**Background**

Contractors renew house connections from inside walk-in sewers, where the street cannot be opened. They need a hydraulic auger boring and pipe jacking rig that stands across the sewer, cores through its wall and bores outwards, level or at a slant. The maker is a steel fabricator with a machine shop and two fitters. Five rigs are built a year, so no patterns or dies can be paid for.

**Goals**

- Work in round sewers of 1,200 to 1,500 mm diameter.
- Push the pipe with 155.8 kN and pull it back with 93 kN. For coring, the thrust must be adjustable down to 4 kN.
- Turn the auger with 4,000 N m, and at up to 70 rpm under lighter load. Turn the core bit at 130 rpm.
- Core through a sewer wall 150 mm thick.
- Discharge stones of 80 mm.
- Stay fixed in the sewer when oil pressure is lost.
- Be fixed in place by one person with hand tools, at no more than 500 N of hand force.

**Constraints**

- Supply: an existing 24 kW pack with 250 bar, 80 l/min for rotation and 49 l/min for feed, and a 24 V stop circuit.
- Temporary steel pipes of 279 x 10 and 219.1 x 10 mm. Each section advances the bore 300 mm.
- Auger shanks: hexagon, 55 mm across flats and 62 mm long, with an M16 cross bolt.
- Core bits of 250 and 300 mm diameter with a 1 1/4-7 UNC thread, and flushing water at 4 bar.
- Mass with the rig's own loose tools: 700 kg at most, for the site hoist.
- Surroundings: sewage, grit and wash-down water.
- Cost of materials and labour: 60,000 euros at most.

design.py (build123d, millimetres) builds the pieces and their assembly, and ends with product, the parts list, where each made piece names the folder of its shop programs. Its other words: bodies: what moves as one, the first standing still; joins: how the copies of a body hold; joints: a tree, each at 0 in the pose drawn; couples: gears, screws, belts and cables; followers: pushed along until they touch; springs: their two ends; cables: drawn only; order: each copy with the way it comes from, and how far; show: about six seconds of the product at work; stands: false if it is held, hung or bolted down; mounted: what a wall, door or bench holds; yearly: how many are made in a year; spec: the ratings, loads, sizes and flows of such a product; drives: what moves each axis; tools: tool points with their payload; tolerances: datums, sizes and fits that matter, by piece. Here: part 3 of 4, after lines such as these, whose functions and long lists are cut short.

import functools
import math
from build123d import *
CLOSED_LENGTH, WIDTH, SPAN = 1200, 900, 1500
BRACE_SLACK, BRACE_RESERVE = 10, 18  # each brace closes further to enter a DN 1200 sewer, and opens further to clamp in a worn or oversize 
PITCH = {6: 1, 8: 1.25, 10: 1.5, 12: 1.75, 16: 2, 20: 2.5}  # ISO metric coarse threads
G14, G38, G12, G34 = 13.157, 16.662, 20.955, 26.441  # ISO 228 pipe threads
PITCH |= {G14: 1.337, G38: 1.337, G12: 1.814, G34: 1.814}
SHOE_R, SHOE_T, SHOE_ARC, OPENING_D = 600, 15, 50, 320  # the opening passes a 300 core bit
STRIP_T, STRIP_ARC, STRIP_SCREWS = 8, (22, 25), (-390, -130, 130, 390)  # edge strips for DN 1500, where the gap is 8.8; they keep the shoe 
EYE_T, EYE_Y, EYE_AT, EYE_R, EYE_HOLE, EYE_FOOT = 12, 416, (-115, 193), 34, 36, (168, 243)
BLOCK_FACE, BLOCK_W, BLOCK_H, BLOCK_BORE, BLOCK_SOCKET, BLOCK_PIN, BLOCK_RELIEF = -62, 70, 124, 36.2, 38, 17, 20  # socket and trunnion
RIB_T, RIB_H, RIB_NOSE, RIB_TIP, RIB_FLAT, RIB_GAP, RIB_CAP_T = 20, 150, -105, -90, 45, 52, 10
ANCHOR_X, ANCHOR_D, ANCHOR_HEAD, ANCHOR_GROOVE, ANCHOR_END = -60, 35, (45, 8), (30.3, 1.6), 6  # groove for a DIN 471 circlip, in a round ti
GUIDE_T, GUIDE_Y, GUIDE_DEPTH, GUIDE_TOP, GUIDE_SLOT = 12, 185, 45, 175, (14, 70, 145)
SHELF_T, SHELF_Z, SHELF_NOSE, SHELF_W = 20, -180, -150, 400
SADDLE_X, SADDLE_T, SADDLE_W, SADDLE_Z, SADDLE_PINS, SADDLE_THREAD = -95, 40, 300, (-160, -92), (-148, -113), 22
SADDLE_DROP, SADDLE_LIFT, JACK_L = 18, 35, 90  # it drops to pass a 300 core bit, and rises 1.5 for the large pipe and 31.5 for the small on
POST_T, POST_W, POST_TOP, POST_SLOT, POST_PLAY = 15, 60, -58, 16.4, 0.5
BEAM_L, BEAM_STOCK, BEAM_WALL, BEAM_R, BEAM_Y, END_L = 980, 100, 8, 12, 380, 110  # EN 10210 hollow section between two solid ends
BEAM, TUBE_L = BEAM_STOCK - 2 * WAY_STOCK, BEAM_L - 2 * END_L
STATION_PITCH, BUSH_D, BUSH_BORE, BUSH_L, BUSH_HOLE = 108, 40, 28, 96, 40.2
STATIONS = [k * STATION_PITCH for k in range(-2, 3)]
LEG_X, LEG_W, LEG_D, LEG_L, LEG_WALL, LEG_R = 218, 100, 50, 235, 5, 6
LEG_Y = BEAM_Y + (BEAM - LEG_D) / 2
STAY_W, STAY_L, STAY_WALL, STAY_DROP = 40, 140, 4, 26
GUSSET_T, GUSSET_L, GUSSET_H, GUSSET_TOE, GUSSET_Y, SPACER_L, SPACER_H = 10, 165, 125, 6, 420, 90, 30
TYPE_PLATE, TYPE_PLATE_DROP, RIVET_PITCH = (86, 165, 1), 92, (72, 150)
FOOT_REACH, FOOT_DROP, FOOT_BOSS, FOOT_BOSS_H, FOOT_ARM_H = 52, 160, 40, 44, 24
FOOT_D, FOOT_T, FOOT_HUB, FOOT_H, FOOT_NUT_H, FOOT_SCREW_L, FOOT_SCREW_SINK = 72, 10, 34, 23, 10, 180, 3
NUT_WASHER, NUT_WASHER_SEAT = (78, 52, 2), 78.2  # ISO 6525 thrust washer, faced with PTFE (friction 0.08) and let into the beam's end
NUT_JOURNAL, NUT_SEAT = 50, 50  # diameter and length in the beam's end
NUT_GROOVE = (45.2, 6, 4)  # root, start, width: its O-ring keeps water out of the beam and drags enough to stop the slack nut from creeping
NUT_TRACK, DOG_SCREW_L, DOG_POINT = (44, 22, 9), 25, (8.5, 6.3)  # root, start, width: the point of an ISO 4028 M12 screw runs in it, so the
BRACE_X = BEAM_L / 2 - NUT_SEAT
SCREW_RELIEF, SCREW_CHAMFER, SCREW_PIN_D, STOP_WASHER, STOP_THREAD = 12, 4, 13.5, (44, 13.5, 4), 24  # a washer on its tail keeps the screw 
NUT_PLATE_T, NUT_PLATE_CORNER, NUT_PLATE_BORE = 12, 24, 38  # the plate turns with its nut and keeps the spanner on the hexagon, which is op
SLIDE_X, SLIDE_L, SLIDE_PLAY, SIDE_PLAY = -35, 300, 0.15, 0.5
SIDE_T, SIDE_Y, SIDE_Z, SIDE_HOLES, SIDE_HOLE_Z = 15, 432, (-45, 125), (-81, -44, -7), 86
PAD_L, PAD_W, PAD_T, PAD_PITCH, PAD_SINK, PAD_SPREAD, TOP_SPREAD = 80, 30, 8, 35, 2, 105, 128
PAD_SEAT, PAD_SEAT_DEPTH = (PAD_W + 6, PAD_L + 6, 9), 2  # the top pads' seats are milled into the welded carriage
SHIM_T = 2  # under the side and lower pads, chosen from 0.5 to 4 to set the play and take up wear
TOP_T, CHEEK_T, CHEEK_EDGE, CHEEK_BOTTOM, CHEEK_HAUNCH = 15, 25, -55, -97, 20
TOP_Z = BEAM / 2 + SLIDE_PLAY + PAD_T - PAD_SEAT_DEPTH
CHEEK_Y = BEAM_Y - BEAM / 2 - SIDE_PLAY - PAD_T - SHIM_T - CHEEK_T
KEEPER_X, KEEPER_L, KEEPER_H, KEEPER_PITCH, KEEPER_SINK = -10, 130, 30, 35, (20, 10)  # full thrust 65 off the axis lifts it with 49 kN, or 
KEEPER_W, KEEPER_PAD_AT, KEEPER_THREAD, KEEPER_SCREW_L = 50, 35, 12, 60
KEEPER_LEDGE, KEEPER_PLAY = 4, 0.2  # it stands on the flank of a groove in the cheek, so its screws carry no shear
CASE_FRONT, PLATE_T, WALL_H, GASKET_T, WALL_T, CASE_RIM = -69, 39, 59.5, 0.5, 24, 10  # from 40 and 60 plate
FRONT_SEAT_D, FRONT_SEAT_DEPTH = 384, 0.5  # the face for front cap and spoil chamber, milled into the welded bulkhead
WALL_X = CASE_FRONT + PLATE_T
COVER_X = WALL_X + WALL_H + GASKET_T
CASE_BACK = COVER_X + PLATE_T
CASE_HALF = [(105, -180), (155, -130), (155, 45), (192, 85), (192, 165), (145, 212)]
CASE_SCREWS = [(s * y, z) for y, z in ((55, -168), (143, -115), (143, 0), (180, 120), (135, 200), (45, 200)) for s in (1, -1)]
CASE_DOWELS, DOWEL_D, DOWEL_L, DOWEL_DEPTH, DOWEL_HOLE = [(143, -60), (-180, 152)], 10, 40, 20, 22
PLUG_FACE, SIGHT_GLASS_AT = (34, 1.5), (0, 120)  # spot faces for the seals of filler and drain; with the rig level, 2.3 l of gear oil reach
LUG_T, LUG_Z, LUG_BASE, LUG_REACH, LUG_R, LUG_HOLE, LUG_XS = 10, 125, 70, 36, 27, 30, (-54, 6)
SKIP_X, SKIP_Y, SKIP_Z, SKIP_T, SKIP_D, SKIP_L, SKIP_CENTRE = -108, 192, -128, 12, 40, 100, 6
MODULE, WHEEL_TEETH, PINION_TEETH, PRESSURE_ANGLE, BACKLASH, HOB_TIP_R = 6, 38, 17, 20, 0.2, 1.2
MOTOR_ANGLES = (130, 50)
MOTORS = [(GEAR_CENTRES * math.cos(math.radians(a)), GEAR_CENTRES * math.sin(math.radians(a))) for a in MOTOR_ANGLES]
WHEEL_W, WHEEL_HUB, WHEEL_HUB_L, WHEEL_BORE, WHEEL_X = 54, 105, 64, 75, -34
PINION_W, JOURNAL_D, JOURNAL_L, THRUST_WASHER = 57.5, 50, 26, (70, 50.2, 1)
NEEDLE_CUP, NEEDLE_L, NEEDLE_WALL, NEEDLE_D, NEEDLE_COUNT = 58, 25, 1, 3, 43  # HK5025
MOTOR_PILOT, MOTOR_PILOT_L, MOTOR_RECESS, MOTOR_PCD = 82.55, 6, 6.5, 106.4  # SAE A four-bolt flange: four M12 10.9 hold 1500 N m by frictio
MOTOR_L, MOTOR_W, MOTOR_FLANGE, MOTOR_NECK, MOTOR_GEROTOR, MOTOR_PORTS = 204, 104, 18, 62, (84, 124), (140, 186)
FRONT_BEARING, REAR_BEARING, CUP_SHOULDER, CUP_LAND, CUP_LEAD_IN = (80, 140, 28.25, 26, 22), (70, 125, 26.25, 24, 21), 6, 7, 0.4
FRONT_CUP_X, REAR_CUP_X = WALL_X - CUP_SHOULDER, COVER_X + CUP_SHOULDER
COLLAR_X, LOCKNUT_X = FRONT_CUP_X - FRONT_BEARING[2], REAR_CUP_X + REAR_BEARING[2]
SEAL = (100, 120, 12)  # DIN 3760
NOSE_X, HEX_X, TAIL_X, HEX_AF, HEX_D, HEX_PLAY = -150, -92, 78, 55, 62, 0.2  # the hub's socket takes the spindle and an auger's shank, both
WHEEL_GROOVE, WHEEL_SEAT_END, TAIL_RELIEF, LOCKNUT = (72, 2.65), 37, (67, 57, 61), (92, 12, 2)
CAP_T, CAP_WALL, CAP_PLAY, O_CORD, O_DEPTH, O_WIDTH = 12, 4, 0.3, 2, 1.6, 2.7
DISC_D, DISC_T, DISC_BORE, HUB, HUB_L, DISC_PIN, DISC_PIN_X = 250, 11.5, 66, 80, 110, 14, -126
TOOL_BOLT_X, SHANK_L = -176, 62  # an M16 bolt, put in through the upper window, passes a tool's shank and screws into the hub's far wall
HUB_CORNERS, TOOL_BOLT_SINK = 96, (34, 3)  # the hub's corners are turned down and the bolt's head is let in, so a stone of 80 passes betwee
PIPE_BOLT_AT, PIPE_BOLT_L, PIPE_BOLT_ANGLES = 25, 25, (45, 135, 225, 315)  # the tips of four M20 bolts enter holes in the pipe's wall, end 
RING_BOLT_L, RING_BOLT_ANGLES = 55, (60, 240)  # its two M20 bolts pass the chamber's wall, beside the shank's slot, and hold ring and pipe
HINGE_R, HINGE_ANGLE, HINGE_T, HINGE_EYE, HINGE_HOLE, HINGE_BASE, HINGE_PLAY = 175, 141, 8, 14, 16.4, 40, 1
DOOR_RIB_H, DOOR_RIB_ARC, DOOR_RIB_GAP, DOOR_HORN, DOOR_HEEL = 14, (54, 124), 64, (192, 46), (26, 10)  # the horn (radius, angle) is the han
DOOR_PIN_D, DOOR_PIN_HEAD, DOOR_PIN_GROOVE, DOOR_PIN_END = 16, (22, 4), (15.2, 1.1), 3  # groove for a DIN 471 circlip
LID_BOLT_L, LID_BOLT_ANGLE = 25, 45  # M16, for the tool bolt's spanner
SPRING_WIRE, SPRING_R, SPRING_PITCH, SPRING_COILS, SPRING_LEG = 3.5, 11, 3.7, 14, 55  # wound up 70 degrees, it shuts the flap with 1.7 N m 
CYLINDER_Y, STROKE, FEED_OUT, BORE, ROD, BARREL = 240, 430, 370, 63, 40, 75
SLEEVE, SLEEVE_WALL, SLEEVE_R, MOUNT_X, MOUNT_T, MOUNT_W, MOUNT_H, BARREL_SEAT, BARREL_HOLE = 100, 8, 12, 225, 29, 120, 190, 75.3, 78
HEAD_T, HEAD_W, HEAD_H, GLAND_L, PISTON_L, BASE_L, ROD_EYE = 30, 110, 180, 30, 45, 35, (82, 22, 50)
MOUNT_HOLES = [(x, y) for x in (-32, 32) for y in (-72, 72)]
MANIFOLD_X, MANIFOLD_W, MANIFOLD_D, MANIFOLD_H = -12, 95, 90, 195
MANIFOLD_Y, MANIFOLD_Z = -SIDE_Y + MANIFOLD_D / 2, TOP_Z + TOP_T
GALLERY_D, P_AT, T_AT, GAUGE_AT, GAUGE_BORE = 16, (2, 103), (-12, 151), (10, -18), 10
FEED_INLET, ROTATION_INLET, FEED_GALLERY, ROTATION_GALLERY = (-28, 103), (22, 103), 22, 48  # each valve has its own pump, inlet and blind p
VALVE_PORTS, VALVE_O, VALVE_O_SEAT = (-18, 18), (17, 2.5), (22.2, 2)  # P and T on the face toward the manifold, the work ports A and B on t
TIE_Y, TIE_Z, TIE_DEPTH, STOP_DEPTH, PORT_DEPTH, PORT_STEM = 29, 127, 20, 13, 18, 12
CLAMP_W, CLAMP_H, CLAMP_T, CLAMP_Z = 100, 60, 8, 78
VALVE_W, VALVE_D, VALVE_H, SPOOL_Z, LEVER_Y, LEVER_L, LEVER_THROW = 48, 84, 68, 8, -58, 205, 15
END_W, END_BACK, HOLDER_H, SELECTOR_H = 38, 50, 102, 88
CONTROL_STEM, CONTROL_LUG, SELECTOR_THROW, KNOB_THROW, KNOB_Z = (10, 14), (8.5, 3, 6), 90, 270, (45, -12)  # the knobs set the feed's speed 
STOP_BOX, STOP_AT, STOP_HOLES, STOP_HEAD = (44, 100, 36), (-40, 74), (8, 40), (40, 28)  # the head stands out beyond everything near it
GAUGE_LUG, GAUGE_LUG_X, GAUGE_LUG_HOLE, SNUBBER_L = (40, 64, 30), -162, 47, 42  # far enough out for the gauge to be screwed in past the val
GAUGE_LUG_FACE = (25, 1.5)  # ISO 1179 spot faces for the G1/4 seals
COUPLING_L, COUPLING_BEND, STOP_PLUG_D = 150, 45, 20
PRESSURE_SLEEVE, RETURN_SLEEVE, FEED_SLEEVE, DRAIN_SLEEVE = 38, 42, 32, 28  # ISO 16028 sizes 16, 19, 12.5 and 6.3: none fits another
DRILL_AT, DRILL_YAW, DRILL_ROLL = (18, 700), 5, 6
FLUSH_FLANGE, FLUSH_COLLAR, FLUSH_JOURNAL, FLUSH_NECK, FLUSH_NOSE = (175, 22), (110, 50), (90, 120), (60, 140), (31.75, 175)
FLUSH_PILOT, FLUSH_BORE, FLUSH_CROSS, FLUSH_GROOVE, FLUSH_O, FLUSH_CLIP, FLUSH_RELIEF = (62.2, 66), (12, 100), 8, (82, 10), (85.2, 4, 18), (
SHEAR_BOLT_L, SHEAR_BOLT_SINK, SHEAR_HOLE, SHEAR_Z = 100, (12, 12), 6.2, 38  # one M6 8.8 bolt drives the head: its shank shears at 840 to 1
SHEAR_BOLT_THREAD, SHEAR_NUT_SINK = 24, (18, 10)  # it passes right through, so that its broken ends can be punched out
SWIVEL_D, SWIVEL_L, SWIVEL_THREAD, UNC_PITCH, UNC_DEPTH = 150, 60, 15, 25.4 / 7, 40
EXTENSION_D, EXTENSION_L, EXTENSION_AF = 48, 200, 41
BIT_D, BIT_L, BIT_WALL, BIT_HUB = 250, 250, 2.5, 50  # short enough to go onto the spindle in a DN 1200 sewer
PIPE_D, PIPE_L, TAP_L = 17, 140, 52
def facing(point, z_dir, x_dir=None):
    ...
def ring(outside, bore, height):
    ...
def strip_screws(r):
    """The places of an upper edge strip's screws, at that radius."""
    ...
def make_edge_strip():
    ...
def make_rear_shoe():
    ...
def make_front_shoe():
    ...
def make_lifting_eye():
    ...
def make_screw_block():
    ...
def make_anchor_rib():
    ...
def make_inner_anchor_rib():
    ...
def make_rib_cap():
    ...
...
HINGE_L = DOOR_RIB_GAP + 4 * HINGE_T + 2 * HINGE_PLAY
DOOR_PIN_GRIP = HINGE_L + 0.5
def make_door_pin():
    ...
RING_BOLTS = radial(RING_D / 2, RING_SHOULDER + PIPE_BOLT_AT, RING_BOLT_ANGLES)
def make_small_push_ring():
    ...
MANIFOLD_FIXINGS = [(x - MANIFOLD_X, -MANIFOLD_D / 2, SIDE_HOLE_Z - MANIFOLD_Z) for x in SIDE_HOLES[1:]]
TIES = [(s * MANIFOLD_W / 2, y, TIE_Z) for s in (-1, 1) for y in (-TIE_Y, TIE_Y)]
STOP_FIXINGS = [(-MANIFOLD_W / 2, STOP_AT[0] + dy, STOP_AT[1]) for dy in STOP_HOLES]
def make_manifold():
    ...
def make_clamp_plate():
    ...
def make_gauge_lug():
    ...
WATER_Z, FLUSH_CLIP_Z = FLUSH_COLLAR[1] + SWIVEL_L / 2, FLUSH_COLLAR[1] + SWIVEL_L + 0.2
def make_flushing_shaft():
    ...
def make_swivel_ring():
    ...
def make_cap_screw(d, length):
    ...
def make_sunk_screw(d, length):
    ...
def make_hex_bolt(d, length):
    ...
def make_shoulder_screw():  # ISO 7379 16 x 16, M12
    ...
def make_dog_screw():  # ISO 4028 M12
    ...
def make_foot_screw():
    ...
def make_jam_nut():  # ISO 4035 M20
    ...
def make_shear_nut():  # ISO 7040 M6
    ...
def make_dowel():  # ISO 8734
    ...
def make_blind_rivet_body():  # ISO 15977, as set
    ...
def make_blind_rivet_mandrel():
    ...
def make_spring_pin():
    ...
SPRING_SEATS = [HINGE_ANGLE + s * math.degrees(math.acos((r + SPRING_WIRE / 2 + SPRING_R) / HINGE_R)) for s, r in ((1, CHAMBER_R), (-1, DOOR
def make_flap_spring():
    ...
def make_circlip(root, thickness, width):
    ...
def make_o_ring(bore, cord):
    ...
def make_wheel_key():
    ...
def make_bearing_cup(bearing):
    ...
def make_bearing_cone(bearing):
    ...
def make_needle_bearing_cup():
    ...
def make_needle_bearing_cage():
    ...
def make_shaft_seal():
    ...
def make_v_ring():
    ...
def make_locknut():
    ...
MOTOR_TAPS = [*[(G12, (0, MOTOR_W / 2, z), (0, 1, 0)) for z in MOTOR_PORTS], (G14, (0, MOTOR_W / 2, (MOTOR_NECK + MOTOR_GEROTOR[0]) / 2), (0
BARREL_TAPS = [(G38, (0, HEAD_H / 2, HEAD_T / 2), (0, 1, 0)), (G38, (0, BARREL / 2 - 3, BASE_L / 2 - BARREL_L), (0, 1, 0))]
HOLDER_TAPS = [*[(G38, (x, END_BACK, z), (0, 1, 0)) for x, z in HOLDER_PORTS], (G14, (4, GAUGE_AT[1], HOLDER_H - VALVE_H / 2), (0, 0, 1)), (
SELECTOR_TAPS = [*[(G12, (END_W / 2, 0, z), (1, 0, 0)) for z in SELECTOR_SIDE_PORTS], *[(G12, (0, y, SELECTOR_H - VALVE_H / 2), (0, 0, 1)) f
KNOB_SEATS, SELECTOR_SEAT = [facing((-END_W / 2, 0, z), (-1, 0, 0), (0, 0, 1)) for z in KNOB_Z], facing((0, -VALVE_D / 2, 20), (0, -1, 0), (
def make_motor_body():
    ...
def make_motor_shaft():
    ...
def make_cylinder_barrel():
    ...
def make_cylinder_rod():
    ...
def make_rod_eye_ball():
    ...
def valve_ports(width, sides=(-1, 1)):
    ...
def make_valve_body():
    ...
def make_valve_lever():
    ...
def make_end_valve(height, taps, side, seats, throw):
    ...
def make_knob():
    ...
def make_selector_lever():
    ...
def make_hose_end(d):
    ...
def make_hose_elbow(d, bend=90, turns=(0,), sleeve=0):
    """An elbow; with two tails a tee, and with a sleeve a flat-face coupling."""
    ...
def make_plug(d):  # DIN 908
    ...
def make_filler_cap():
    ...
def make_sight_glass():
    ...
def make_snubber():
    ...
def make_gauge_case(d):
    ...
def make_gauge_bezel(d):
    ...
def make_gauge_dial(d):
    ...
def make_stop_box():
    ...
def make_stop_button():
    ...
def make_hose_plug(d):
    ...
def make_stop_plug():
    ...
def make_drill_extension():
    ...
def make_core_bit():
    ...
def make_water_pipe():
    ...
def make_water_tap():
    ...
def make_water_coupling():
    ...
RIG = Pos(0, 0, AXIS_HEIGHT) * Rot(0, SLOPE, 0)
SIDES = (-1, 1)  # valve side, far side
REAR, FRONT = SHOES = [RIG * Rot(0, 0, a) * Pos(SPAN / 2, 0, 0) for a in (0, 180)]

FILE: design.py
STRIP_PLACES = [shoe * Rot(turn, 0, 0) * place for shoe in SHOES for turn in (0, 180) for place in strip_screws(SHOE_R + STRIP_T)]
BRACE_ENDS = [(e, s) for e in (1, -1) for s in SIDES]
BRACES = [RIG * facing((e * BRACE_X, s * BEAM_Y, 0), (e, 0, 0), (0, e, 0)) for e, s in BRACE_ENDS]
SCREWS = [place * Pos(0, 0, -BRACE_RESERVE) for place in BRACES]
DOG_SCREWS = [place * facing((0, NUT_TRACK[0] / 2 + 0.3 + DOG_SCREW_L, DOG_Z), (0, 1, 0)) for place in BRACES]
CORNERS = [(e, s) for s in SIDES for e in (1, -1)]
LEGS = [RIG * facing((e * LEG_X, s * LEG_Y, -BEAM / 2), (0, 0, 1), (e, 0, 0)) for e, s in CORNERS]
FOOT_X, GUSSET_X = -LEG_W / 2 - FOOT_REACH, LEG_W / 2 + STAY_W
PLATED = LEGS[3] * Pos(0, 0, -LEG_L) * ON_LEG
FEET = [leg * Pos(FOOT_X, 0, -LEG_L) for leg in LEGS]
SLIDES = [RIG * Rot(0, 0, 90 - 90 * s) * Pos(0, BEAM_Y, 0) for s in SIDES]
FLAT = Plane.XZ.location


def upright(y, thickness):
    """A plate that stands along X with its middle at y."""
    return Pos(0, y + thickness / 2, 0) * FLAT


def aft(x, y=0, z=0):
    return RIG * facing((x, y, z), (1, 0, 0), (0, 1, 0))


def fore(x, y=0, z=0):
    return RIG * facing((x, y, z), (-1, 0, 0), (0, -1, 0))


def screwed_into(unit, tap, toward=None):
    return unit * facing(tap[1], tap[2], toward)


RIB_Y, INNER_RIB_Y = [CYLINDER_Y + k * (RIB_GAP + RIB_T) / 2 for k in (1, -1)]
ANCHORS = [REAR * facing((ANCHOR_X, s * (CYLINDER_Y - RIB_GAP / 2 - RIB_T), 0), (0, s, 0), (0, 0, s)) for s in SIDES]
CHEEKS = [RIG * Pos(SLIDE_X, 0, 0) * Rot(0, 0, 90 + 90 * s) * Pos(0, -CHEEK_Y, 0) * FLAT for s in SIDES]
KEEPERS = [cheek * Pos(-s * CHEEK_TAB, KEEPER_Z, CHEEK_T - KEEPER_LEDGE) for cheek, s in zip(CHEEKS, SIDES)]
PADS = [*[RIG * facing((SLIDE_X + x, s * BEAM_Y, TOP_Z + PAD_SEAT_DEPTH), (0, 0, -1), (0, 1, 0)) for s in SIDES for x in (-TOP_SPREAD, TOP_SPREAD)],
        *[RIG * facing((SLIDE_X + x, s * (CHEEK_Y + CHEEK_T + SHIM_T), 0), (0, s, 0), (1, 0, 0)) for s in SIDES for x in (-PAD_SPREAD, PAD_SPREAD)],
        *[keeper * facing((0, KEEPER_H / 2 + SHIM_T, KEEPER_PAD_AT), (0, 1, 0), (1, 0, 0)) for keeper in KEEPERS]]
FILLER, DRAIN = [aft(WALL_X) * facing(spot, (0, s, 0)) * Pos(0, 0, -PLUG_FACE[1]) for spot, s in ((FILLER_AT, 1), (DRAIN_AT, -1))]
PINION_X = (WALL_X + COVER_X - PINION_L) / 2
PINION_TURNS = [Rot(0, 0, a + 180 + 180 / PINION_TEETH + a * WHEEL_TEETH / PINION_TEETH) for a in MOTOR_ANGLES]
NEEDLES = [aft(x, *m) for x in (WALL_X - NEEDLE_L - 0.5, COVER_X + 0.5) for m in MOTORS]
MOTOR_PLACES = [aft(CASE_BACK, *m) for m in MOTORS]
TOOL_BOLT = RIG * Pos(TOOL_BOLT_X, 0, HUB / 2 - TOOL_BOLT_SINK[1])
LID, FLAP = DOORS = [fore(WINDOW_X) * Rot(turn, 0, 0) for turn in (0, 180)]
HINGES = [aft(WINDOW_X, -HINGE_AT[0], s * HINGE_AT[1]) for s in (1, -1)]
LID_BOLT = LID * radial(DOOR_R, 0, [LID_BOLT_ANGLE])[0]
FLAP_SPRING = FLAP * Pos(*HINGE_AT) * Rot(0, 0, SPRING_SEATS[0] + 180)
PIPE_BOLTS = [fore(CHAMBER_X) * place for place in radial(CHAMBER_R, SOCKET_Z + PIPE_BOLT_AT, PIPE_BOLT_ANGLES)]
SPARE_RING = Pos(-70, 1600, 0)  # the small pipe's push ring stands on the invert behind the core drill
BARRELS = [aft(MOUNT_X, s * CYLINDER_Y) for s in SIDES]
MANIFOLD = RIG * Pos(MANIFOLD_X, MANIFOLD_Y, MANIFOLD_Z)
VALVES = [MANIFOLD * Pos(s * (MANIFOLD_W + VALVE_W) / 2, 0, TIE_Z) for s in (-1, 1)]  # feed, rotation
HOLDER, SELECTOR = [MANIFOLD * Pos(s * ((MANIFOLD_W + END_W) / 2 + VALVE_W), 0, TIE_Z) for s in (-1, 1)]
LEVERS = [valve * Pos(0, LEVER_Y, SPOOL_Z) for valve in VALVES]
STOP = MANIFOLD * Pos(-(MANIFOLD_W + STOP_BOX[0]) / 2, *STOP_AT)
LUG = RIG * Pos(GAUGE_LUG_X, -SIDE_Y, SIDE_Z[1])
SNUBBERS = [LUG * Pos(0, -GAUGE_LUG_HOLE, GAUGE_LUG[2] - GAUGE_LUG_FACE[1]), screwed_into(HOLDER, HOLDER_TAPS[4], (-1, 0, 0)), MANIFOLD * Pos(*GAUGE_AT, MANIFOLD_H) * Rot(0, 0, 180)]
GAUGES = [snubber * Pos(0, 0, SNUBBER_L) for snubber in SNUBBERS]
KNOBS, SELECTOR_LEVER = [HOLDER * seat for seat in KNOB_SEATS], SELECTOR * SELECTOR_SEAT
SUPPLIES = [MANIFOLD * facing((x, MANIFOLD_D / 2, z), (0, 1, 0), (1, 0, 1)) for x, z in (ROTATION_INLET, T_AT, FEED_INLET)]
MOTOR_ENDS = [screwed_into(SELECTOR, tap, toward) for tap, toward in zip(SELECTOR_TAPS, ((0, 1, 0), (0, 1, 0), (1, 1, 0), (1, 1, 0)))]
MOTOR_ELBOWS = [screwed_into(motor, tap, toward) for motor, toward in zip(MOTOR_PLACES, ((-2, 0, -1), (-1, 0, 0))) for tap in MOTOR_TAPS[:2]]
FEED_ENDS = [screwed_into(HOLDER, tap) for tap in HOLDER_TAPS[:4]]
FEED_ELBOWS = [screwed_into(barrel, tap, toward) for barrel, tap, toward in zip(BARRELS * 2, [BARREL_TAPS[1]] * 2 + [BARREL_TAPS[0]] * 2, ((4, 0, 3), (0, 0, 1), (0, 0, -1), (0, 0, -1)))]
DRAIN_ELBOW, DRAIN_TEE = [screwed_into(motor, MOTOR_TAPS[2], (1, 0, 0)) for motor in MOTOR_PLACES]
SMALL_ELBOWS = [DRAIN_ELBOW, screwed_into(HOLDER, HOLDER_TAPS[5], (1, 0, -0.1)), LUG * facing((0, -GAUGE_LUG_HOLE, GAUGE_LUG_FACE[1]), (0, 0, -1), (1, 0, 0))]
PACK_PLUGS = [facing((x, 1500, d / 2), (0, 1, 0)) for x, d in ((190, PRESSURE_SLEEVE), (240, RETURN_SLEEVE), (145, FEED_SLEEVE), (285, DRAIN_SLEEVE))]
STOP_PLUG = facing((150, -520, STOP_PLUG_D / 2), (0, -1, 0))
BIT_Z = FLUSH_NECK[1] + EXTENSION_L + BIT_HUB
DRILL_TILT = math.atan2((BIT_D - FLUSH_FLANGE[0]) / 2, BIT_Z)  # it rests on the flange's rim and the bit's shoulder
DRILL = Pos(*DRILL_AT, FLUSH_FLANGE[0] / 2 * math.cos(DRILL_TILT)) * Rot(0, 0, DRILL_YAW) * Rot(math.degrees(DRILL_TILT) - 90, 0, 0)
FLUSH = DRILL * Rot(0, 0, -18)
SHEAR_BOLT, SHEAR_NUT = [FLUSH * facing((s * (FLUSH_COLLAR[0] / 2 - depth), 0, SHEAR_Z), (s, 0, 0)) for s, (_, depth) in ((1, SHEAR_BOLT_SINK), (-1, SHEAR_NUT_SINK))]
SWIVEL = DRILL * Pos(0, 0, FLUSH_COLLAR[1]) * Rot(0, 0, DRILL_ROLL)
WATER = SWIVEL * facing((PORT_STEM - SWIVEL_D / 2, 0, SWIVEL_L / 2), (-1, 0, 0), (0, 0, 1))
PIPE_STEP = PIPE_L + TAP_L - 2 * PORT_STEM

if __name__ == "__main__":
    once = functools.cache(lambda make, *sizes: make(*sizes))
    assembly = Compound(children=[
        REAR * make_rear_shoe(),  # Rear shoe-1
        FRONT * make_front_shoe(),  # Front shoe-1
        *[shoe * Rot(turn, 0, 0) * once(make_edge_strip) for shoe in SHOES for turn in (0, 180)],  # Edge strip
        *[place * once(make_sunk_screw, 6, 20) for place in STRIP_PLACES],  # Edge strip screw
        *[shoe * upright(s * EYE_Y, EYE_T) * once(make_lifting_eye) for shoe in SHOES for s in SIDES],  # Lifting eye
        *[shoe * upright(s * e * BEAM_Y, 0) * once(make_screw_block) for shoe, e in zip(SHOES, (1, -1)) for s in SIDES],  # Screw block
        *[REAR * upright(s * RIB_Y, RIB_T) * once(make_anchor_rib) for s in SIDES],  # Anchor rib
        *[REAR * upright(s * INNER_RIB_Y, RIB_T) * once(make_inner_anchor_rib) for s in SIDES],  # Inner anchor rib
        *[REAR * Pos(RIB_TIP, s * CYLINDER_Y, z) * once(make_rib_cap) for s in SIDES for z in (RIB_H, -RIB_H - RIB_CAP_T)],  # Rib cap
        *[place * once(make_anchor_pin) for place in ANCHORS],  # Anchor pin
        *[place * Pos(0, 0, ANCHOR_GRIP + 0.05) * Rot(0, 0, 90) * once(make_circlip, ANCHOR_GROOVE[0], 1.5, 3.6) for place in ANCHORS],  # Anchor circlip
        *[FRONT * upright(s * GUIDE_Y, GUIDE_T) * once(make_guide_rib) for s in SIDES],  # Guide rib
        FRONT * Pos(0, 0, SHELF_Z - SHELF_T) * make_shelf(),  # Shelf-1
        *[FRONT * Pos(SADDLE_X, 0, 0) * upright(s * ((SADDLE_W + POST_T) / 2 + POST_PLAY), POST_T) * once(make_saddle_post) for s in SIDES],  # Saddle post
        FRONT * Pos(SADDLE_X - SADDLE_T / 2, 0, 0) * Plane.YZ.location * make_saddle(),  # Saddle-1
        *[FRONT * facing((SADDLE_X, s * SADDLE_W / 2, z), (0, s, 0)) * once(make_shoulder_screw) for s in SIDES for z in SADDLE_PINS],  # Saddle guide screw
        FRONT * facing((SADDLE_X, 0, SADDLE_Z[0] - JACK_L), (0, 0, -1)) * make_hex_bolt(20, JACK_L),  # Saddle screw-1
        FRONT * facing((SADDLE_X, 0, SHELF_Z - SHELF_T), (0, 0, -1)) * once(make_jam_nut),  # Saddle jam nut-1
        *[place * once(make_brace_screw) for place in SCREWS],  # Brace screw
        *[place * once(make_brace_nut) for place in BRACES],  # Brace nut

        *[place * Pos(0, 0, NUT_GROOVE[1] + NUT_GROOVE[2] / 2) * once(make_o_ring, NUT_GROOVE[0], 3) for place in BRACES],  # Nut O-ring
        *[place * Pos(0, 0, -STOP_WASHER[2]) * once(ring, *STOP_WASHER) for place in SCREWS],  # Stop washer
        *[place * facing((0, 0, -STOP_WASHER[2]), (0, 0, -1)) * once(make_hex_bolt, 12, 25) for place in SCREWS],  # Stop bolt
        *[place * facing((0, s * BLOCK_H / 2, SCREW_PIN_Z), (0, s, 0), (1, 0, 0)) * once(make_hex_bolt, 12, 60) for place in SCREWS for s in (1, -1)],  # Trunnion bolt
        *[place * Pos(0, 0, NUT_SEAT - NUT_WASHER[2]) * once(ring, *NUT_WASHER) for place in BRACES],  # Nut washer
        *[place * once(make_dog_screw) for place in DOG_SCREWS],  # Dog screw
        *[place * Pos(0, 0, NUT_L) * once(make_nut_plate) for place in BRACES],  # Nut plate
        *[place * Pos(x, y, NUT_L + NUT_PLATE_T) * once(make_sunk_screw, 6, 20) for place in BRACES for x, y in NUT_PLATE_HOLES],  # Nut plate screw
        *[place * once(make_beam) for place in SLIDES],  # Beam
        *[place * Pos(0, 0, NUT_SEAT - END_L) * once(make_beam_end) for place in BRACES],  # Beam end
        *[place * Pos(x, 0, 0) * upright(0, BUSH_L) * once(make_beam_bush) for place in SLIDES for x in STATIONS],  # Beam bush
        *[leg * Pos(0, 0, -LEG_L) * once(make_leg) for leg in LEGS[:3]],  # Leg
        LEGS[3] * Pos(0, 0, -LEG_L) * make_drilled_leg(),  # Drilled leg-1
        PLATED * make_type_plate(),  # Type plate-1
        *[PLATED * Pos(x, y, TYPE_PLATE[2]) * once(make_blind_rivet_body) for x, y in RIVETS],  # Blind rivet body
        *[PLATED * Pos(x, y, TYPE_PLATE[2]) * once(make_blind_rivet_mandrel) for x, y in RIVETS],  # Blind rivet mandrel
        *[leg * Pos((LEG_W + STAY_W) / 2, 0, -STAY_DROP - STAY_L) * once(make_leg_stay) for leg in LEGS],  # Leg stay
        *[leg * Pos(GUSSET_X + GUSSET_L, 0, 0) * once(make_gusset_spacer) for leg in LEGS],  # Gusset spacer
        *[leg * Pos(GUSSET_X, 0, -SPACER_H) * upright(e * s * (GUSSET_Y - LEG_Y - 2), GUSSET_T) * once(make_gusset) for leg, (e, s) in zip(LEGS, CORNERS)],  # Gusset
        *[leg * Pos(FOOT_X, 0, -FOOT_DROP) * FLAT * once(make_foot_block) for leg in LEGS],  # Foot block
        *[foot * once(make_foot_disc) for foot in FEET],  # Foot disc
        *[foot * Pos(0, 0, FOOT_H) * once(make_jam_nut) for foot in FEET],  # Foot jam nut
        *[foot * Pos(0, 0, FOOT_SCREW_SINK + FOOT_SCREW_L) * once(make_foot_screw) for foot in FEET],  # Foot screw
        aft(CASE_FRONT) * make_bulkhead(),  # Bulkhead-1
        aft(WALL_X) * make_case_wall(),  # Case wall-1
        CHEEKS[0] * make_cheek(),  # Cheek-1
        CHEEKS[1] * make_far_cheek(),  # Far cheek-1
        *[Pos((RIG * Pos(SLIDE_X, 0, TOP_Z)).position - RIG.position) * place * once(make_top_plate) for place in SLIDES],  # Top plate
        *[RIG * upright(s * (SIDE_Y + SIDE_T / 2), SIDE_T) * once(make_side_plate) for s in SIDES],  # Side plate
        *[aft(WALL_X, s * CYLINDER_Y) * once(make_cylinder_sleeve) for s in SIDES],  # Cylinder sleeve
        *[aft(MOUNT_X - MOUNT_T, s * CYLINDER_Y) * once(make_cylinder_mount) for s in SIDES],  # Cylinder mount
        *[aft(x, s * (CASE_HALF[3][0] + rim), LUG_Z) * Rot(0, 0, 90 - 90 * s) * once(make_case_eye) for x, rim in zip(LUG_XS, (CASE_RIM, 0)) for s in SIDES],  # Case eye
        *[RIG * Pos(CASE_FRONT - FRONT_SEAT_DEPTH, 0, SKIP_Z) * Rot(0, 0, 180) * upright(-s * SKIP_Y, SKIP_T) * once(make_skip_lug) for s in SIDES],  # Skip lug
        *[RIG * facing((SKIP_X, s * (SKIP_Y - SKIP_T), SKIP_Z), (0, s, 0)) * once(make_skip_pin) for s in SIDES],  # Skip pin
        LUG * make_gauge_lug(),  # Gauge lug-1
        *[place * once(make_keeper) for place in KEEPERS],  # Keeper
        *[place * Pos(x, 0, KEEPER_W - KEEPER_SINK[1]) * once(make_cap_screw, 12, KEEPER_SCREW_L) for place in KEEPERS for x in KEEPER_HOLES],  # Keeper screw
        *[place * Pos(0, 0, -SHIM_T) * once(make_pad_shim) for place in PADS[4:]],  # Pad shim
        *[place * once(make_guide_pad) for place in PADS],  # Guide pad
        *[place * Pos(s * PAD_PITCH / 2, 0, PAD_T - PAD_SINK) * once(make_sunk_screw, 6, 16) for place in PADS for s in (1, -1)],  # Pad screw
        aft(WALL_X + WALL_H) * make_cover_gasket(),  # Cover gasket-1
        aft(COVER_X) * make_cover(),  # Cover-1
        *[aft(WALL_X + WALL_H - DOWEL_DEPTH, *p) * once(make_dowel) for p in CASE_DOWELS],  # Dowel
        *[aft(CASE_BACK, *p) * once(make_cap_screw, 10, 55) for p in CASE_SCREWS],  # Cover screw
        FILLER * make_filler_cap(),  # Filler cap-1
        DRAIN * once(make_plug, G12),  # Small plug-1
        aft(CASE_BACK, *SIGHT_GLASS_AT) * make_sight_glass(),  # Sight glass-1
        aft(0) * make_spindle(),  # Spindle-1
        aft(WHEEL_X) * make_wheel(),  # Wheel-1
        *[aft(0) * facing((s * KEY_FLOOR, 0, KEY_X), (s, 0, 0), (0, 0, 1)) * once(make_wheel_key) for s in (1, -1)],  # Wheel key
        aft(WHEEL_CLIP_X + 0.05) * make_circlip(WHEEL_GROOVE[0], 2.5, 7),  # Wheel circlip-1
        fore(FRONT_CUP_X) * make_bearing_cup(FRONT_BEARING),  # Front bearing cup-1
        fore(FRONT_CUP_X) * make_bearing_cone(FRONT_BEARING),  # Front bearing cone-1
        aft(REAR_CUP_X) * make_bearing_cup(REAR_BEARING),  # Rear bearing cup-1
        aft(REAR_CUP_X) * make_bearing_cone(REAR_BEARING),  # Rear bearing cone-1
        aft(LOCKNUT_X) * make_locknut(),  # Locknut-1
        fore(CASE_FRONT) * make_front_cap(),  # Front cap-1
        aft(CASE_BACK) * make_rear_cap(),  # Rear cap-1
        aft(CASE_FRONT + O_DEPTH / 2) * make_o_ring(FRONT_BEARING[1], O_CORD),  # Front O-ring-1
        aft(CASE_BACK - O_DEPTH / 2) * make_o_ring(REAR_BEARING[1], O_CORD),  # Rear O-ring-1
        aft(CASE_FRONT - SEAL_SEAT - SEAL[2]) * make_shaft_seal(),  # Shaft seal-1
        fore(CASE_FRONT - CAP_T) * make_v_ring(),  # V-ring-1
        *[place * Pos(x, y, CAP_T) * once(make_cap_screw, 8, 25) for place, holes in ((fore(CASE_FRONT), FRONT_CAP_HOLES), (aft(CASE_BACK), REAR_CAP_HOLES)) for x, y in holes],  # Cap screw
        *[aft(PINION_X, *m) * turn * once(make_pinion) for m, turn in zip(MOTORS, PINION_TURNS)],  # Pinion
        *[aft(x, *m) * once(ring, *THRUST_WASHER) for x in (WALL_X, COVER_X - THRUST_WASHER[2]) for m in MOTORS],  # Thrust washer
        *[place * once(make_needle_bearing_cup) for place in NEEDLES],  # Needle bearing cup
        *[place * once(make_needle_bearing_cage) for place in NEEDLES],  # Needle bearing cage
        *[place * Pos(0, 0, -O_DEPTH / 2) * once(make_o_ring, MOTOR_PILOT, O_CORD) for place in MOTOR_PLACES],  # Motor O-ring
        *[place * once(make_motor_body) for place in MOTOR_PLACES],  # Motor body
        *[place * turn * once(make_motor_shaft) for place, turn in zip(MOTOR_PLACES, PINION_TURNS)],  # Motor shaft
        *[aft(CASE_BACK + MOTOR_FLANGE, *p) * once(make_cap_screw, 12, 40) for p in MOTOR_HOLES],  # Motor screw
        fore(HEX_X) * make_paddle_disc(),  # Paddle disc-1
        fore(HUB_X) * make_paddle_hub(),  # Paddle hub-1
        *[fore(HUB_X) * Rot(0, 0, a) * Pos(HUB / 2, 0, 0) * once(make_paddle) for a in (0, 180)],  # Paddle
        RIG * Pos(DISC_PIN_X, 0, 0) * make_spring_pin(),  # Disc pin-1
        fore(TOOL_X) * make_core_stub(),  # Core stub-1
        TOOL_BOLT * make_hex_bolt(16, HUB),  # Tool bolt-1
        fore(CASE_FRONT) * make_chamber_flange(),  # Chamber flange-1
        fore(CHAMBER_X) * make_spoil_chamber(),  # Spoil chamber-1
        *[fore(CHAMBER_X) * Pos(x, y) * once(make_cap_screw, 12, 40) for x, y in CHAMBER_HOLES],  # Chamber screw
        *[door * Rot(0, 0, HINGE_ANGLE) * Pos(0, 0, s * (HINGE_L - HINGE_T) / 2) * once(make_hinge_lug) for door in DOORS for s in (1, -1)],  # Hinge lug
        *[door * once(make_chamber_door) for door in DOORS],  # Chamber door
        *[door * Pos(0, 0, s * (DOOR_RIB_GAP + HINGE_T) / 2) * once(make_door_rib) for door in DOORS for s in (1, -1)],  # Door rib
        *[hinge * Pos(0, 0, -HINGE_L / 2) * once(make_door_pin) for hinge in HINGES],  # Door pin
        *[hinge * Pos(0, 0, DOOR_PIN_GRIP - HINGE_L / 2 + 0.05) * once(make_circlip, DOOR_PIN_GROOVE[0], 1, 2.2) for hinge in HINGES],  # Door circlip
        FLAP_SPRING * make_flap_spring(),  # Flap spring-1
        LID_BOLT * make_hex_bolt(16, LID_BOLT_L),  # Lid bolt-1
        *[place * once(make_hex_bolt, 20, PIPE_BOLT_L) for place in PIPE_BOLTS],  # Pipe bolt
        SPARE_RING * make_small_push_ring(),  # Small push ring-1
        *[SPARE_RING * place * once(make_hex_bolt, 20, RING_BOLT_L) for place in RING_BOLTS],  # Ring bolt
        *[place * once(make_cylinder_barrel) for place in BARRELS],  # Cylinder barrel
        *[aft(SPAN / 2 + ANCHOR_X, s * CYLINDER_Y) * once(make_cylinder_rod) for s in SIDES],  # Cylinder rod
        *[REAR * facing((ANCHOR_X, s * CYLINDER_Y, 0), (0, 1, 0)) * once(make_rod_eye_ball) for s in SIDES],  # Rod eye ball
        *[place * Pos(x, y, HEAD_T) * once(make_cap_screw, 16, 55) for place in BARRELS for x, y in MOUNT_HOLES],  # Cylinder screw
        MANIFOLD * make_manifold(),  # Manifold-1
        RIG * Pos(0, -SIDE_Y - SIDE_T, 0) * FLAT * make_clamp_plate(),  # Clamp plate-1
        *[MANIFOLD * facing(p, (0, -1, 0)) * Pos(0, 0, SIDE_T + CLAMP_T) * once(make_sunk_screw, 10, 40) for p in MANIFOLD_FIXINGS],  # Manifold screw
        MANIFOLD * facing((P_AT[0], -MANIFOLD_D / 2, P_AT[1]), (0, -1, 0)) * once(make_plug, G12),  # Small plug-2
        MANIFOLD * facing((T_AT[0], -MANIFOLD_D / 2, T_AT[1]), (0, -1, 0)) * make_plug(G34),  # Large plug-1
        *[place * once(make_valve_body) for place in VALVES],  # Valve body
        *[valve * place * Pos(0, 0, -VALVE_O_SEAT[1] / 2) * once(make_o_ring, *VALVE_O) for valve in VALVES for place in valve_ports(VALVE_W)],  # Valve O-ring
        *[place * once(make_valve_lever) for place in LEVERS],  # Valve lever
        HOLDER * make_end_valve(HOLDER_H, HOLDER_TAPS, 1, KNOB_SEATS, KNOB_THROW),  # Load-holding valve-1
        KNOBS[0] * once(make_knob),  # Throttle knob-1
        KNOBS[1] * once(make_knob),  # Thrust knob-1
        SELECTOR * make_end_valve(SELECTOR_H, SELECTOR_TAPS, -1, [SELECTOR_SEAT], SELECTOR_THROW),  # Speed selector valve-1
        SELECTOR_LEVER * make_selector_lever(),  # Selector lever-1
        *[MANIFOLD * facing(p, (p[0], 0, 0)) * Pos(0, 0, VALVE_W + END_W) * once(make_cap_screw, 10, 100) for p in TIES],  # Tie screw
        STOP * make_stop_box(),  # Stop box-1
        STOP * facing((0, -STOP_BOX[1] / 2, 0), (0, -1, 0)) * make_stop_button(),  # Emergency stop button-1
        *[MANIFOLD * facing(p, (-1, 0, 0)) * Pos(0, 0, STOP_BOX[0]) * once(make_cap_screw, 6, 55) for p in STOP_FIXINGS],  # Stop box screw
        *[place * once(make_snubber) for place in SNUBBERS[::2]],  # Gauge snubber
        SNUBBERS[1] * once(make_snubber),  # Gauge protector-1
        GAUGES[0] * make_gauge_case(80),  # Thrust gauge case-1
        GAUGES[0] * make_gauge_bezel(80),  # Thrust gauge bezel-1
        GAUGES[0] * make_gauge_dial(80),  # Thrust gauge dial-1
        GAUGES[1] * once(make_gauge_case, 63),  # Coring gauge case-1
        GAUGES[2] * once(make_gauge_case, 63),  # Gauge case-1
        GAUGES[1] * once(make_gauge_bezel, 63),  # Coring gauge bezel-1
        GAUGES[2] * once(make_gauge_bezel, 63),  # Gauge bezel-1
        GAUGES[1] * once(make_gauge_dial, 63),  # Coring gauge dial-1
        GAUGES[2] * once(make_gauge_dial, 63),  # Gauge dial-1
        SUPPLIES[0] * make_hose_elbow(G34, COUPLING_BEND, sleeve=PRESSURE_SLEEVE),  # Supply coupling-1
        SUPPLIES[1] * make_hose_elbow(G34, COUPLING_BEND, sleeve=RETURN_SLEEVE),  # Return coupling-1
        SUPPLIES[2] * make_hose_elbow(G12, COUPLING_BEND, sleeve=FEED_SLEEVE),  # Feed coupling-1
        *[place * once(make_hose_elbow, G12) for place in MOTOR_ENDS + MOTOR_ELBOWS],  # Motor hose elbow
        *[place * once(make_hose_end, G38) for place in FEED_ENDS],  # Feed hose end
        *[place * once(make_hose_elbow, G38) for place in FEED_ELBOWS],  # Feed hose elbow
        *[place * once(make_hose_elbow, G14) for place in SMALL_ELBOWS],  # Small hose elbow
        DRAIN_TEE * make_hose_elbow(G14, turns=(0, 180)),  # Drain tee-1
        PACK_PLUGS[0] * make_hose_plug(PRESSURE_SLEEVE),  # Supply hose plug-1
        PACK_PLUGS[1] * make_hose_plug(RETURN_SLEEVE),  # Return hose plug-1
        PACK_PLUGS[2] * make_hose_plug(FEED_SLEEVE),  # Feed hose plug-1
        PACK_PLUGS[3] * make_hose_plug(DRAIN_SLEEVE),  # Drain hose plug-1
        STOP_PLUG * make_stop_plug(),  # Stop cable plug-1
        FLUSH * make_flushing_shaft(),  # Flushing shaft-1
        SHEAR_BOLT * make_cap_screw(6, SHEAR_BOLT_L),  # Shear bolt-1
        SHEAR_NUT * make_shear_nut(),  # Shear nut-1
        *[DRILL * Pos(0, 0, WATER_Z + s * FLUSH_O[2]) * once(make_o_ring, FLUSH_O[0], 3) for s in (-1, 1)],  # Swivel O-ring
        SWIVEL * make_swivel_ring(),  # Swivel ring-1
        DRILL * Pos(0, 0, FLUSH_CLIP_Z + 0.05) * make_circlip(FLUSH_CLIP[0], 3, 8),  # Swivel circlip-1
        DRILL * Pos(0, 0, FLUSH_NECK[1]) * make_drill_extension(),  # Drill extension-1
        DRILL * Pos(0, 0, FLUSH_NECK[1] + EXTENSION_L) * make_core_bit(),  # Core bit-1
        *[WATER * Pos(0, 0, z) * once(make_water_pipe) for z in (0, PIPE_STEP)],  # Water pipe
        WATER * Pos(0, 0, PIPE_L - PORT_STEM) * make_water_tap(),  # Water tap-1
        WATER * Pos(0, 0, PIPE_STEP + PIPE_L - PORT_STEM) * make_water_coupling(),  # Water coupling-1
    ])


# ---------------------------------------------------------------- product


def at(place, x=0, y=0, z=0):
    return [round(v, 3) for v in (place * Pos(x, y, z)).position]


def way(place, x=0, y=0, z=1):
    return [round(v, 6) for v in ((place * Pos(x, y, z)).position - place.position).normalized()]


def copies(name, *numbers):
    return [f"{name}-{n}" for n in numbers]


def every(name, count, first=1):
    return copies(name, *range(first, first + count))


def thread(d, start, end, male=True, pitch=None):
    return {"male": male, "d": d, "pitch": pitch or PITCH[d], "from": list(start), "to": list(end)}


def stem(d, length=PORT_STEM):
    return [thread(d, (0, 0, 0), (0, 0, -length))]


def sockets(taps):
    return [thread(d, point, Vector(point) - Vector(out) * (PORT_STEM + 2), male=False) for d, point, out in taps]


def made(*names, material="structural steel S355", finish="white paint"):
    return {name: {"folder": name.lower().replace(" ", "_"), "material": material, "finish": finish} for name in names}


def bought(name, finish, grams=None, material="steel", **more):
    return {"bought": name, "finish": finish, "material": material, **({"grams": grams} if grams else {}), **more}


def put(*names, way_in=None, travel=200, **more):
    return {"put": list(names), **({"from": way_in, "travel": travel} if way_in else {}), **more}


def path(*moves):
    return [[round(v, 3) for v in (RIG * Pos(*move)).position - RIG.position] for move in moves]


AFT, FORE, ABOVE, BELOW, NEAR, FAR = way(RIG, 1, 0, 0), way(RIG, -1, 0, 0), way(RIG), way(RIG, 0, 0, -1), [0, -1, 0], [0, 1, 0]
OUTWARD, INWARD = (NEAR, FAR), (FAR, NEAR)
BRACE_NAMES = ["rear near nut", "rear far nut", "front near nut", "front far nut"]
FOOT_NAMES = ["near rear foot", "near front foot", "far rear foot", "far front foot"]
PINION_NAMES, LEVER_NAMES = ["near pinion", "far pinion"], ["feed lever", "rotation lever"]
CYLINDER = "hydraulic cylinder 63/40 x 430, head flange, rod eye with sealed, PTFE-lined spherical bearing GE 35 UK-2RS, 250 bar"
MOTOR = "orbital hydraulic motor 250 cm3, 250 bar, 920 N m, SAE A flange, splined shaft 1 1/4, 14 teeth"
VALVE = "4/3 directional valve section with spring-centred lever, 80 l/min, 315 bar"
HOLDER_UNIT = "feed block with double load-holding valve, fine throttle and thrust relief valve 5 to 250 bar, each of these two with its knob, 350 bar"
SELECTOR_UNIT = "series-parallel valve with detented lever and cross-port reliefs, set to 250 bar in parallel and 80 bar in series"
RIVET = "blind rivet 3.2 x 10, dome, aluminium, grip 5 to 7"
STOP_UNIT = "emergency stop button in a box, 40 mm head, twist release, 2 NC, 24 V, IP67"
LARGE_GAUGE, SMALL_GAUGE, CORING_GAUGE = [f"liquid-filled pressure gauge {d}, 0 to {bar} bar, G1/4 below" for d, bar in ((80, 400), (63, 400), (63, 40))]

pieces = {
    **made("Rear shoe", "Front shoe", "Edge strip", "Screw block", "Anchor rib", "Inner anchor rib", "Rib cap", "Guide rib", "Shelf", "Saddle post", "Saddle", "Nut plate", "Beam", "Beam end", "Beam bush", "Leg", "Drilled leg", "Leg stay", "Gusset", "Gusset spacer",
           "Foot block", "Foot disc", "Bulkhead", "Case wall", "Cover", "Cheek", "Far cheek", "Top plate", "Side plate", "Cylinder sleeve", "Cylinder mount", "Skip lug", "Skip pin", "Gauge lug", "Keeper", "Front cap", "Rear cap",
           "Paddle disc", "Paddle hub", "Paddle", "Chamber flange", "Spoil chamber", "Hinge lug", "Chamber door", "Door rib", "Small push ring", "Manifold", "Clamp plate"),
    **made("Type plate", "Pad shim", "Door pin", material="stainless steel 304", finish="stainless steel"),
    **made("Lifting eye", "Case eye", finish="#e03a1c paint"),
    **made("Flushing shaft", material="alloy steel 42CrMo4", finish="#6f9478 paint"),
    **made("Swivel ring", material="phosphor bronze", finish="#6f9478 paint"),
    **made("Brace screw", "Brace nut", "Anchor pin", "Core stub", material="alloy steel 42CrMo4", finish="blackened steel"),
    **made("Spindle", material="alloy steel 42CrMo4", finish="ground steel"),
    **made("Wheel", "Pinion", material="case-hardening steel 16MnCr5", finish="ground steel"),
    **made("Guide pad", material="phosphor bronze", finish="bronze"),
    **made("Cover gasket", material="card", finish="card"),

    **{name: {"bought": size} for name, size in {
        "Saddle screw": f"ISO4017 M20x{JACK_L}", "Saddle jam nut": "ISO4035 M20", "Stop bolt": "ISO4017 M12x25", "Trunnion bolt": "ISO4017 M12x60", "Nut plate screw": "ISO10642 M6x20", "Edge strip screw": "ISO10642 M6x20", "Pad screw": "ISO10642 M6x16",
        "Cover screw": "ISO4762 M10x55", "Cap screw": "ISO4762 M8x25", "Chamber screw": "ISO4762 M12x40", "Cylinder screw": "ISO4762 M16x55", "Manifold screw": "ISO10642 M10x40",
        "Tie screw": "ISO4762 M10x100", "Stop box screw": "ISO4762 M6x55", "Pipe bolt": f"ISO4017 M20x{PIPE_BOLT_L}", "Tool bolt": f"ISO4017 M16x{HUB}", "Lid bolt": f"ISO4017 M16x{LID_BOLT_L}",
        "Shear nut": "ISO7040 M6"}.items()},
    "Motor screw": bought("socket cap screw ISO 4762 M12 x 40, 10.9", "blackened steel", threads=stem(12, 40)),
    "Keeper screw": bought(f"socket cap screw ISO 4762 M12 x {KEEPER_SCREW_L}, 10.9", "blackened steel", threads=[thread(12, (0, 0, 36 - KEEPER_SCREW_L), (0, 0, -KEEPER_SCREW_L))]),
    "Ring bolt": bought(f"hexagon bolt ISO 4017 M20 x {RING_BOLT_L}, 10.9", "blackened steel", threads=stem(20, RING_BOLT_L)),
    "Dog screw": bought(f"set screw with dog point ISO 4028 M12 x {DOG_SCREW_L}, 45H", "blackened steel", threads=stem(12, DOG_SCREW_L - DOG_POINT[1])),
    "Shear bolt": bought(f"socket cap screw ISO 4762 M6 x {SHEAR_BOLT_L}, 8.8", "zinc steel", threads=[thread(6, (0, 0, SHEAR_BOLT_THREAD - SHEAR_BOLT_L), (0, 0, -SHEAR_BOLT_L))]),
    "Nut washer": bought("thrust washer ISO 6525 52 x 78 x 2, bronze-backed, faced with PTFE", "bronze", material="phosphor bronze"),
    "Flap spring": bought(f"torsion spring, wire {SPRING_WIRE}, {2 * SPRING_R} mean diameter, {SPRING_COILS} coils, 25 N mm a degree", "stainless steel", material="stainless spring steel 301", flexible=True),
    "Door circlip": bought("shaft circlip DIN 471 16 x 1, stainless", "stainless steel", material="stainless spring steel 301", flexible=True),
    "Blind rivet body": bought(RIVET, "aluminium", 0.21, "aluminium AlMg3.5", set=True),
    "Blind rivet mandrel": bought(RIVET, "zinc steel", 0.26, "mild steel"),
    "Foot screw": {"bought": f"ROD M20x{FOOT_SCREW_L}", "finish": "blackened steel"},
    "Foot jam nut": {"bought": "ISO4035 M20"},
    "Dowel": bought("hardened dowel pin 10 m6 x 40, steel, ISO 8734", "ground steel", 24.66, "hardened steel, 60 HRC"),
    "Saddle guide screw": bought("shoulder screw ISO 7379 16 x 16, M12", "blackened steel", threads=stem(12, 18)),
    "Stop washer": bought("washer DIN 440 13.5 x 44 x 4", "zinc steel"),
    "Anchor circlip": bought("shaft circlip DIN 471 32 x 1.5", "blackened steel", material="spring steel", flexible=True),
    "Wheel circlip": bought("shaft circlip DIN 471 75 x 2.5", "blackened steel", material="spring steel", flexible=True),
    "Swivel circlip": bought("shaft circlip DIN 471 90 x 3", "blackened steel", material="spring steel", flexible=True),
    "Wheel key": bought("parallel key DIN6885 A 20 x 12 x 63, steel 42CrMo4, quenched and tempered", "bright steel", material="alloy steel 42CrMo4"),
    "Disc pin": bought(f"slotted spring pin ISO 8752 {DISC_PIN} x {HUB}, heavy duty", "blackened steel", material="spring steel"),
    "Front bearing cup": bought("taper roller bearing 30216, 80 x 140 x 28.25", "ground steel", 528, "bearing steel 100Cr6"),
    "Front bearing cone": bought("taper roller bearing 30216, 80 x 140 x 28.25", "ground steel", 1072, "bearing steel 100Cr6"),
    "Rear bearing cup": bought("taper roller bearing 30214, 70 x 125 x 26.25", "ground steel", 410, "bearing steel 100Cr6"),
    "Rear bearing cone": bought("taper roller bearing 30214, 70 x 125 x 26.25", "ground steel", 840, "bearing steel 100Cr6"),
    "Needle bearing cup": bought("drawn cup needle bearing HK5025, 50 x 58 x 25", "bright steel", 49.5, "case-hardened sheet steel"),
    "Needle bearing cage": bought("drawn cup needle bearing HK5025, 50 x 58 x 25", "bright steel", 40.5, "bearing steel 100Cr6 needles in a steel cage"),
    "Thrust washer": bought("hardened thrust washer AS 5070, 50 x 70 x 1", "bright steel", material="spring steel"),
    "Locknut": bought("self-locking bearing locknut KMK 14, M70x2", "blackened steel", threads=[thread(REAR_BEARING[0], (0, 0, 0), (0, 0, LOCKNUT[1]), False, LOCKNUT[2])]),
    "Shaft seal": bought("rotary shaft seal 100 x 120 x 12, type AS, nbr", "black rubber", 90, "rubber NBR"),
    "V-ring": bought("V-ring seal VA-140, NBR", "black rubber", material="rubber NBR"),
    "Front O-ring": bought("O-ring 140 x 2, NBR", "black rubber", material="rubber NBR"),
    "Rear O-ring": bought("O-ring 125 x 2, NBR", "black rubber", material="rubber NBR"),
    "Motor O-ring": bought("O-ring 82 x 2, NBR", "black rubber", material="rubber NBR"),
    "Valve O-ring": bought("O-ring 17 x 2.5, NBR 90", "black rubber", material="rubber NBR"),
    "Nut O-ring": bought("O-ring 45 x 3, NBR", "black rubber", material="rubber NBR"),
    "Swivel O-ring": bought("O-ring 85 x 3, NBR", "black rubber", material="rubber NBR"),
    "Filler cap": bought("oil filler and breather cap G1/2, with splash baffle", "#e03a1c plastic", 30, "PA6", threads=stem(G12)),
    "Sight glass": bought("oil sight glass G1/2, brass, with seal", "brass", 35, "brass CW617N", threads=stem(G12)),
    "Small plug": bought("screw plug DIN908 G1/2, steel, hexagon socket 10, with seal", "zinc steel", threads=stem(G12, 14)),
    "Large plug": bought("screw plug DIN908 G3/4, steel, hexagon socket 12, with seal", "zinc steel", threads=stem(G34, 14)),
    "Motor body": bought(MOTOR, "dark grey paint", 11000, threads=sockets(MOTOR_TAPS)),
    "Motor shaft": bought(MOTOR, "ground steel", 900),
    "Cylinder barrel": bought(CYLINDER, "white paint", 10500, threads=sockets(BARREL_TAPS)),
    "Cylinder rod": bought(CYLINDER, "chrome", 7650),
    "Rod eye ball": bought(CYLINDER, "chrome", 130, "bearing steel 100Cr6, hard-chromed"),
    "Valve body": bought(VALVE, "white paint", 2300, "cast iron"),
    "Valve lever": bought(VALVE, "black paint", 180),
    "Load-holding valve": bought(HOLDER_UNIT, "white paint", 2200, threads=sockets(HOLDER_TAPS)),
    **{f"{use} knob": bought(HOLDER_UNIT, "black paint", 110) for use in ("Throttle", "Thrust")},
    "Speed selector valve": bought(SELECTOR_UNIT, "blackened steel", 1900, threads=sockets(SELECTOR_TAPS)),
    "Selector lever": bought(SELECTOR_UNIT, "black paint", 90),
    "Stop box": bought(STOP_UNIT, "light grey plastic", 120, "PC"),
    "Emergency stop button": bought(STOP_UNIT, "#d02018 plastic", 20, "PC"),
    **{name: bought(unit, "zinc steel", threads=stem(G14) + sockets([(G14, (0, 0, SNUBBER_L), (0, 0, 1))]))
       for name, unit in (("Gauge snubber", "gauge snubber G1/4, 400 bar"), ("Gauge protector", "gauge protector G1/4, shuts at 35 bar, 400 bar"))},
    "Thrust gauge case": bought(LARGE_GAUGE, "stainless steel", 300, "stainless steel 304", threads=stem(G14)),
    "Thrust gauge bezel": bought(LARGE_GAUGE, "chrome", 30, "stainless steel 304"),
    "Thrust gauge dial": bought(LARGE_GAUGE, "white paint", 20, "aluminium 5052-H32"),
    **{f"{name} {part}": piece for name, unit in (("Gauge", SMALL_GAUGE), ("Coring gauge", CORING_GAUGE)) for part, piece in (
        ("case", bought(unit, "black paint", 180, threads=stem(G14))), ("bezel", bought(unit, "chrome", 20, "stainless steel 304")), ("dial", bought(unit, "white paint", 12, "aluminium 5052-H32")))},
    "Supply coupling": bought("45 degree swivel elbow G3/4 with flat-face coupling ISO 16028 DN16 and hose tail, 315 bar", "brass", 800, threads=stem(G34)),
    "Return coupling": bought("45 degree swivel elbow G3/4 with flat-face coupling ISO 16028 DN19 and hose tail, 315 bar", "brass", 900, threads=stem(G34)),
    "Feed coupling": bought("45 degree swivel elbow G1/2 with flat-face coupling ISO 16028 DN12 and hose tail, 315 bar", "brass", 550, threads=stem(G12)),
    **{f"{use} hose plug": bought(f"flat-face coupling plug ISO 16028 {size} with crimped hose tail, 315 bar", "zinc steel", grams) for use, size, grams in (("Supply", "DN16", 500), ("Return", "DN19", 600), ("Feed", "DN12", 350), ("Drain", "DN6", 220))},
    "Stop cable plug": bought("cable plug M12, A-coded, 4 poles, 4 A, IP67", "black plastic", 25, "PA6"),
    **{f"{use} hose {kind}": bought(f"crimped hose {kind} {size} with swivel nut, yellow zinc, 315 bar", "brass", threads=stem(d))
       for use, kind, size, d in (("Motor", "elbow", "G1/2 DN12", G12), ("Feed", "end", "G3/8 DN10", G38), ("Feed", "elbow", "G3/8 DN10", G38), ("Small", "elbow", "G1/4 DN6", G14))},
    "Drain tee": bought("swivel branch tee G1/4 with two crimped hose ends DN6, yellow zinc, 315 bar", "brass", threads=stem(G14)),
    "Drill extension": bought(f"hollow core drill extension {EXTENSION_L} long, 1 1/4-7 UNC, quenched and tempered", "zinc steel", material="alloy steel 42CrMo4", threads=[
        thread(FLUSH_NOSE[0], (0, 0, 0), (0, 0, UNC_DEPTH), False, UNC_PITCH), thread(FLUSH_NOSE[0], (0, 0, EXTENSION_L), (0, 0, EXTENSION_L + FLUSH_NOSE[1] - FLUSH_NECK[1]), True, UNC_PITCH)]),
    "Core bit": bought(f"diamond core bit {BIT_D} x {BIT_L}, 1 1/4-7 UNC", "#d0381c paint", 7500, threads=[thread(FLUSH_NOSE[0], (0, 0, 0), (0, 0, UNC_DEPTH), False, UNC_PITCH)]),
    "Water pipe": bought("brass barrel nipple G3/8 x 140", "brass", material="brass CW617N", threads=[thread(G38, (0, 0, z), (0, 0, z + PORT_STEM)) for z in (0, PIPE_L - PORT_STEM)]),
    "Water tap": bought("mini ball valve G3/8, female both ends, T handle, 15 bar", "chrome", 110, "brass CW617N", threads=sockets([(G38, (0, 0, 0), (0, 0, -1)), (G38, (0, 0, TAP_L), (0, 0, 1))])),
    "Water coupling": bought("claw coupling with G3/8 female thread", "brass", material="brass CW617N", threads=sockets([(G38, (0, 0, 0), (0, 0, -1))])),
}
pieces["Foot block"]["threads"] = [thread(20, (0, -FOOT_BOSS_H / 2, 0), (0, FOOT_BOSS_H / 2, 0), male=False)]
pieces["Spindle"]["threads"] = [thread(REAR_BEARING[0], (0, 0, TAIL_RELIEF[2]), (0, 0, TAIL_X), pitch=LOCKNUT[2])]
pieces["Foot disc"]["threads"] = [thread(20, (0, 0, 0), (0, 0, FOOT_H), male=False)]


def brace_set(k):
    return [f"Brace screw-{k}", f"Stop washer-{k}", f"Stop bolt-{k}", *every("Trunnion bolt", 2, 2 * k - 1), f"Screw block-{k}"]


LEG_NAMES, LEG_PARTS = [*every("Leg", 3), "Drilled leg-1"], ("Leg stay", "Gusset spacer", "Gusset", "Foot block")
RIB_NAMES = ["Anchor rib-1", *every("Inner anchor rib", 2), "Anchor rib-2"]
PADDLE_WHEEL, CHEEK_NAMES = ["Paddle hub-1", "Paddle disc-1", *every("Paddle", 2)], ["Cheek-1", "Far cheek-1"]
DOOR_NAMES, GAUGE_NAMES, KNOB_NAMES = ["chamber lid", "spoil flap"], ["Thrust gauge", "Coring gauge", "Gauge"], {"feed throttle": "Throttle knob-1", "thrust limit": "Thrust knob-1"}
CORE_DRILL = ["Flushing shaft-1", "Shear bolt-1", "Shear nut-1", *every("Swivel O-ring", 2), "Swivel ring-1", "Swivel circlip-1", "Drill extension-1", "Core bit-1", *every("Water pipe", 2), "Water tap-1", "Water coupling-1"]
CARRIAGE = {"Bulkhead": 1, "Case wall": 1, "Cheek": 1, "Far cheek": 1, "Top plate": 2, "Side plate": 2, "Cylinder sleeve": 2, "Cylinder mount": 2, "Case eye": 4, "Skip lug": 2, "Skip pin": 2, "Gauge lug": 1,
            "Keeper": 2, "Keeper screw": 6, "Guide pad": 10, "Pad shim": 6, "Pad screw": 20,
            "Cover gasket": 1, "Cover": 1, "Dowel": 2, "Cover screw": 12, "Filler cap": 1, "Sight glass": 1, "Small plug": 2, "Large plug": 1, "Front bearing cup": 1, "Rear bearing cup": 1,
            "Front cap": 1, "Rear cap": 1, "Front O-ring": 1, "Rear O-ring": 1, "Shaft seal": 1, "V-ring": 1, "Cap screw": 12, "Thrust washer": 4, "Needle bearing cup": 4, "Motor O-ring": 2, "Motor body": 2, "Motor screw": 8,
            "Chamber flange": 1, "Spoil chamber": 1, "Chamber screw": 6, "Hinge lug": 4, "Door pin": 2, "Door circlip": 2, "Flap spring": 1, "Pipe bolt": 4,
            "Cylinder barrel": 2, "Cylinder screw": 8, "Manifold": 1, "Clamp plate": 1, "Manifold screw": 2, "Valve body": 2, "Valve O-ring": 8, "Load-holding valve": 1,
            "Speed selector valve": 1, "Tie screw": 4, "Stop box": 1, "Emergency stop button": 1, "Stop box screw": 2, "Gauge snubber": 2, "Gauge protector": 1,
            **{f"{name} {part}": 1 for name in GAUGE_NAMES for part in ("case", "bezel", "dial")},
            "Supply coupling": 1, "Return coupling": 1, "Feed coupling": 1, "Motor hose elbow": 8, "Feed hose end": 4, "Feed hose elbow": 4, "Small hose elbow": 3, "Drain tee": 1}
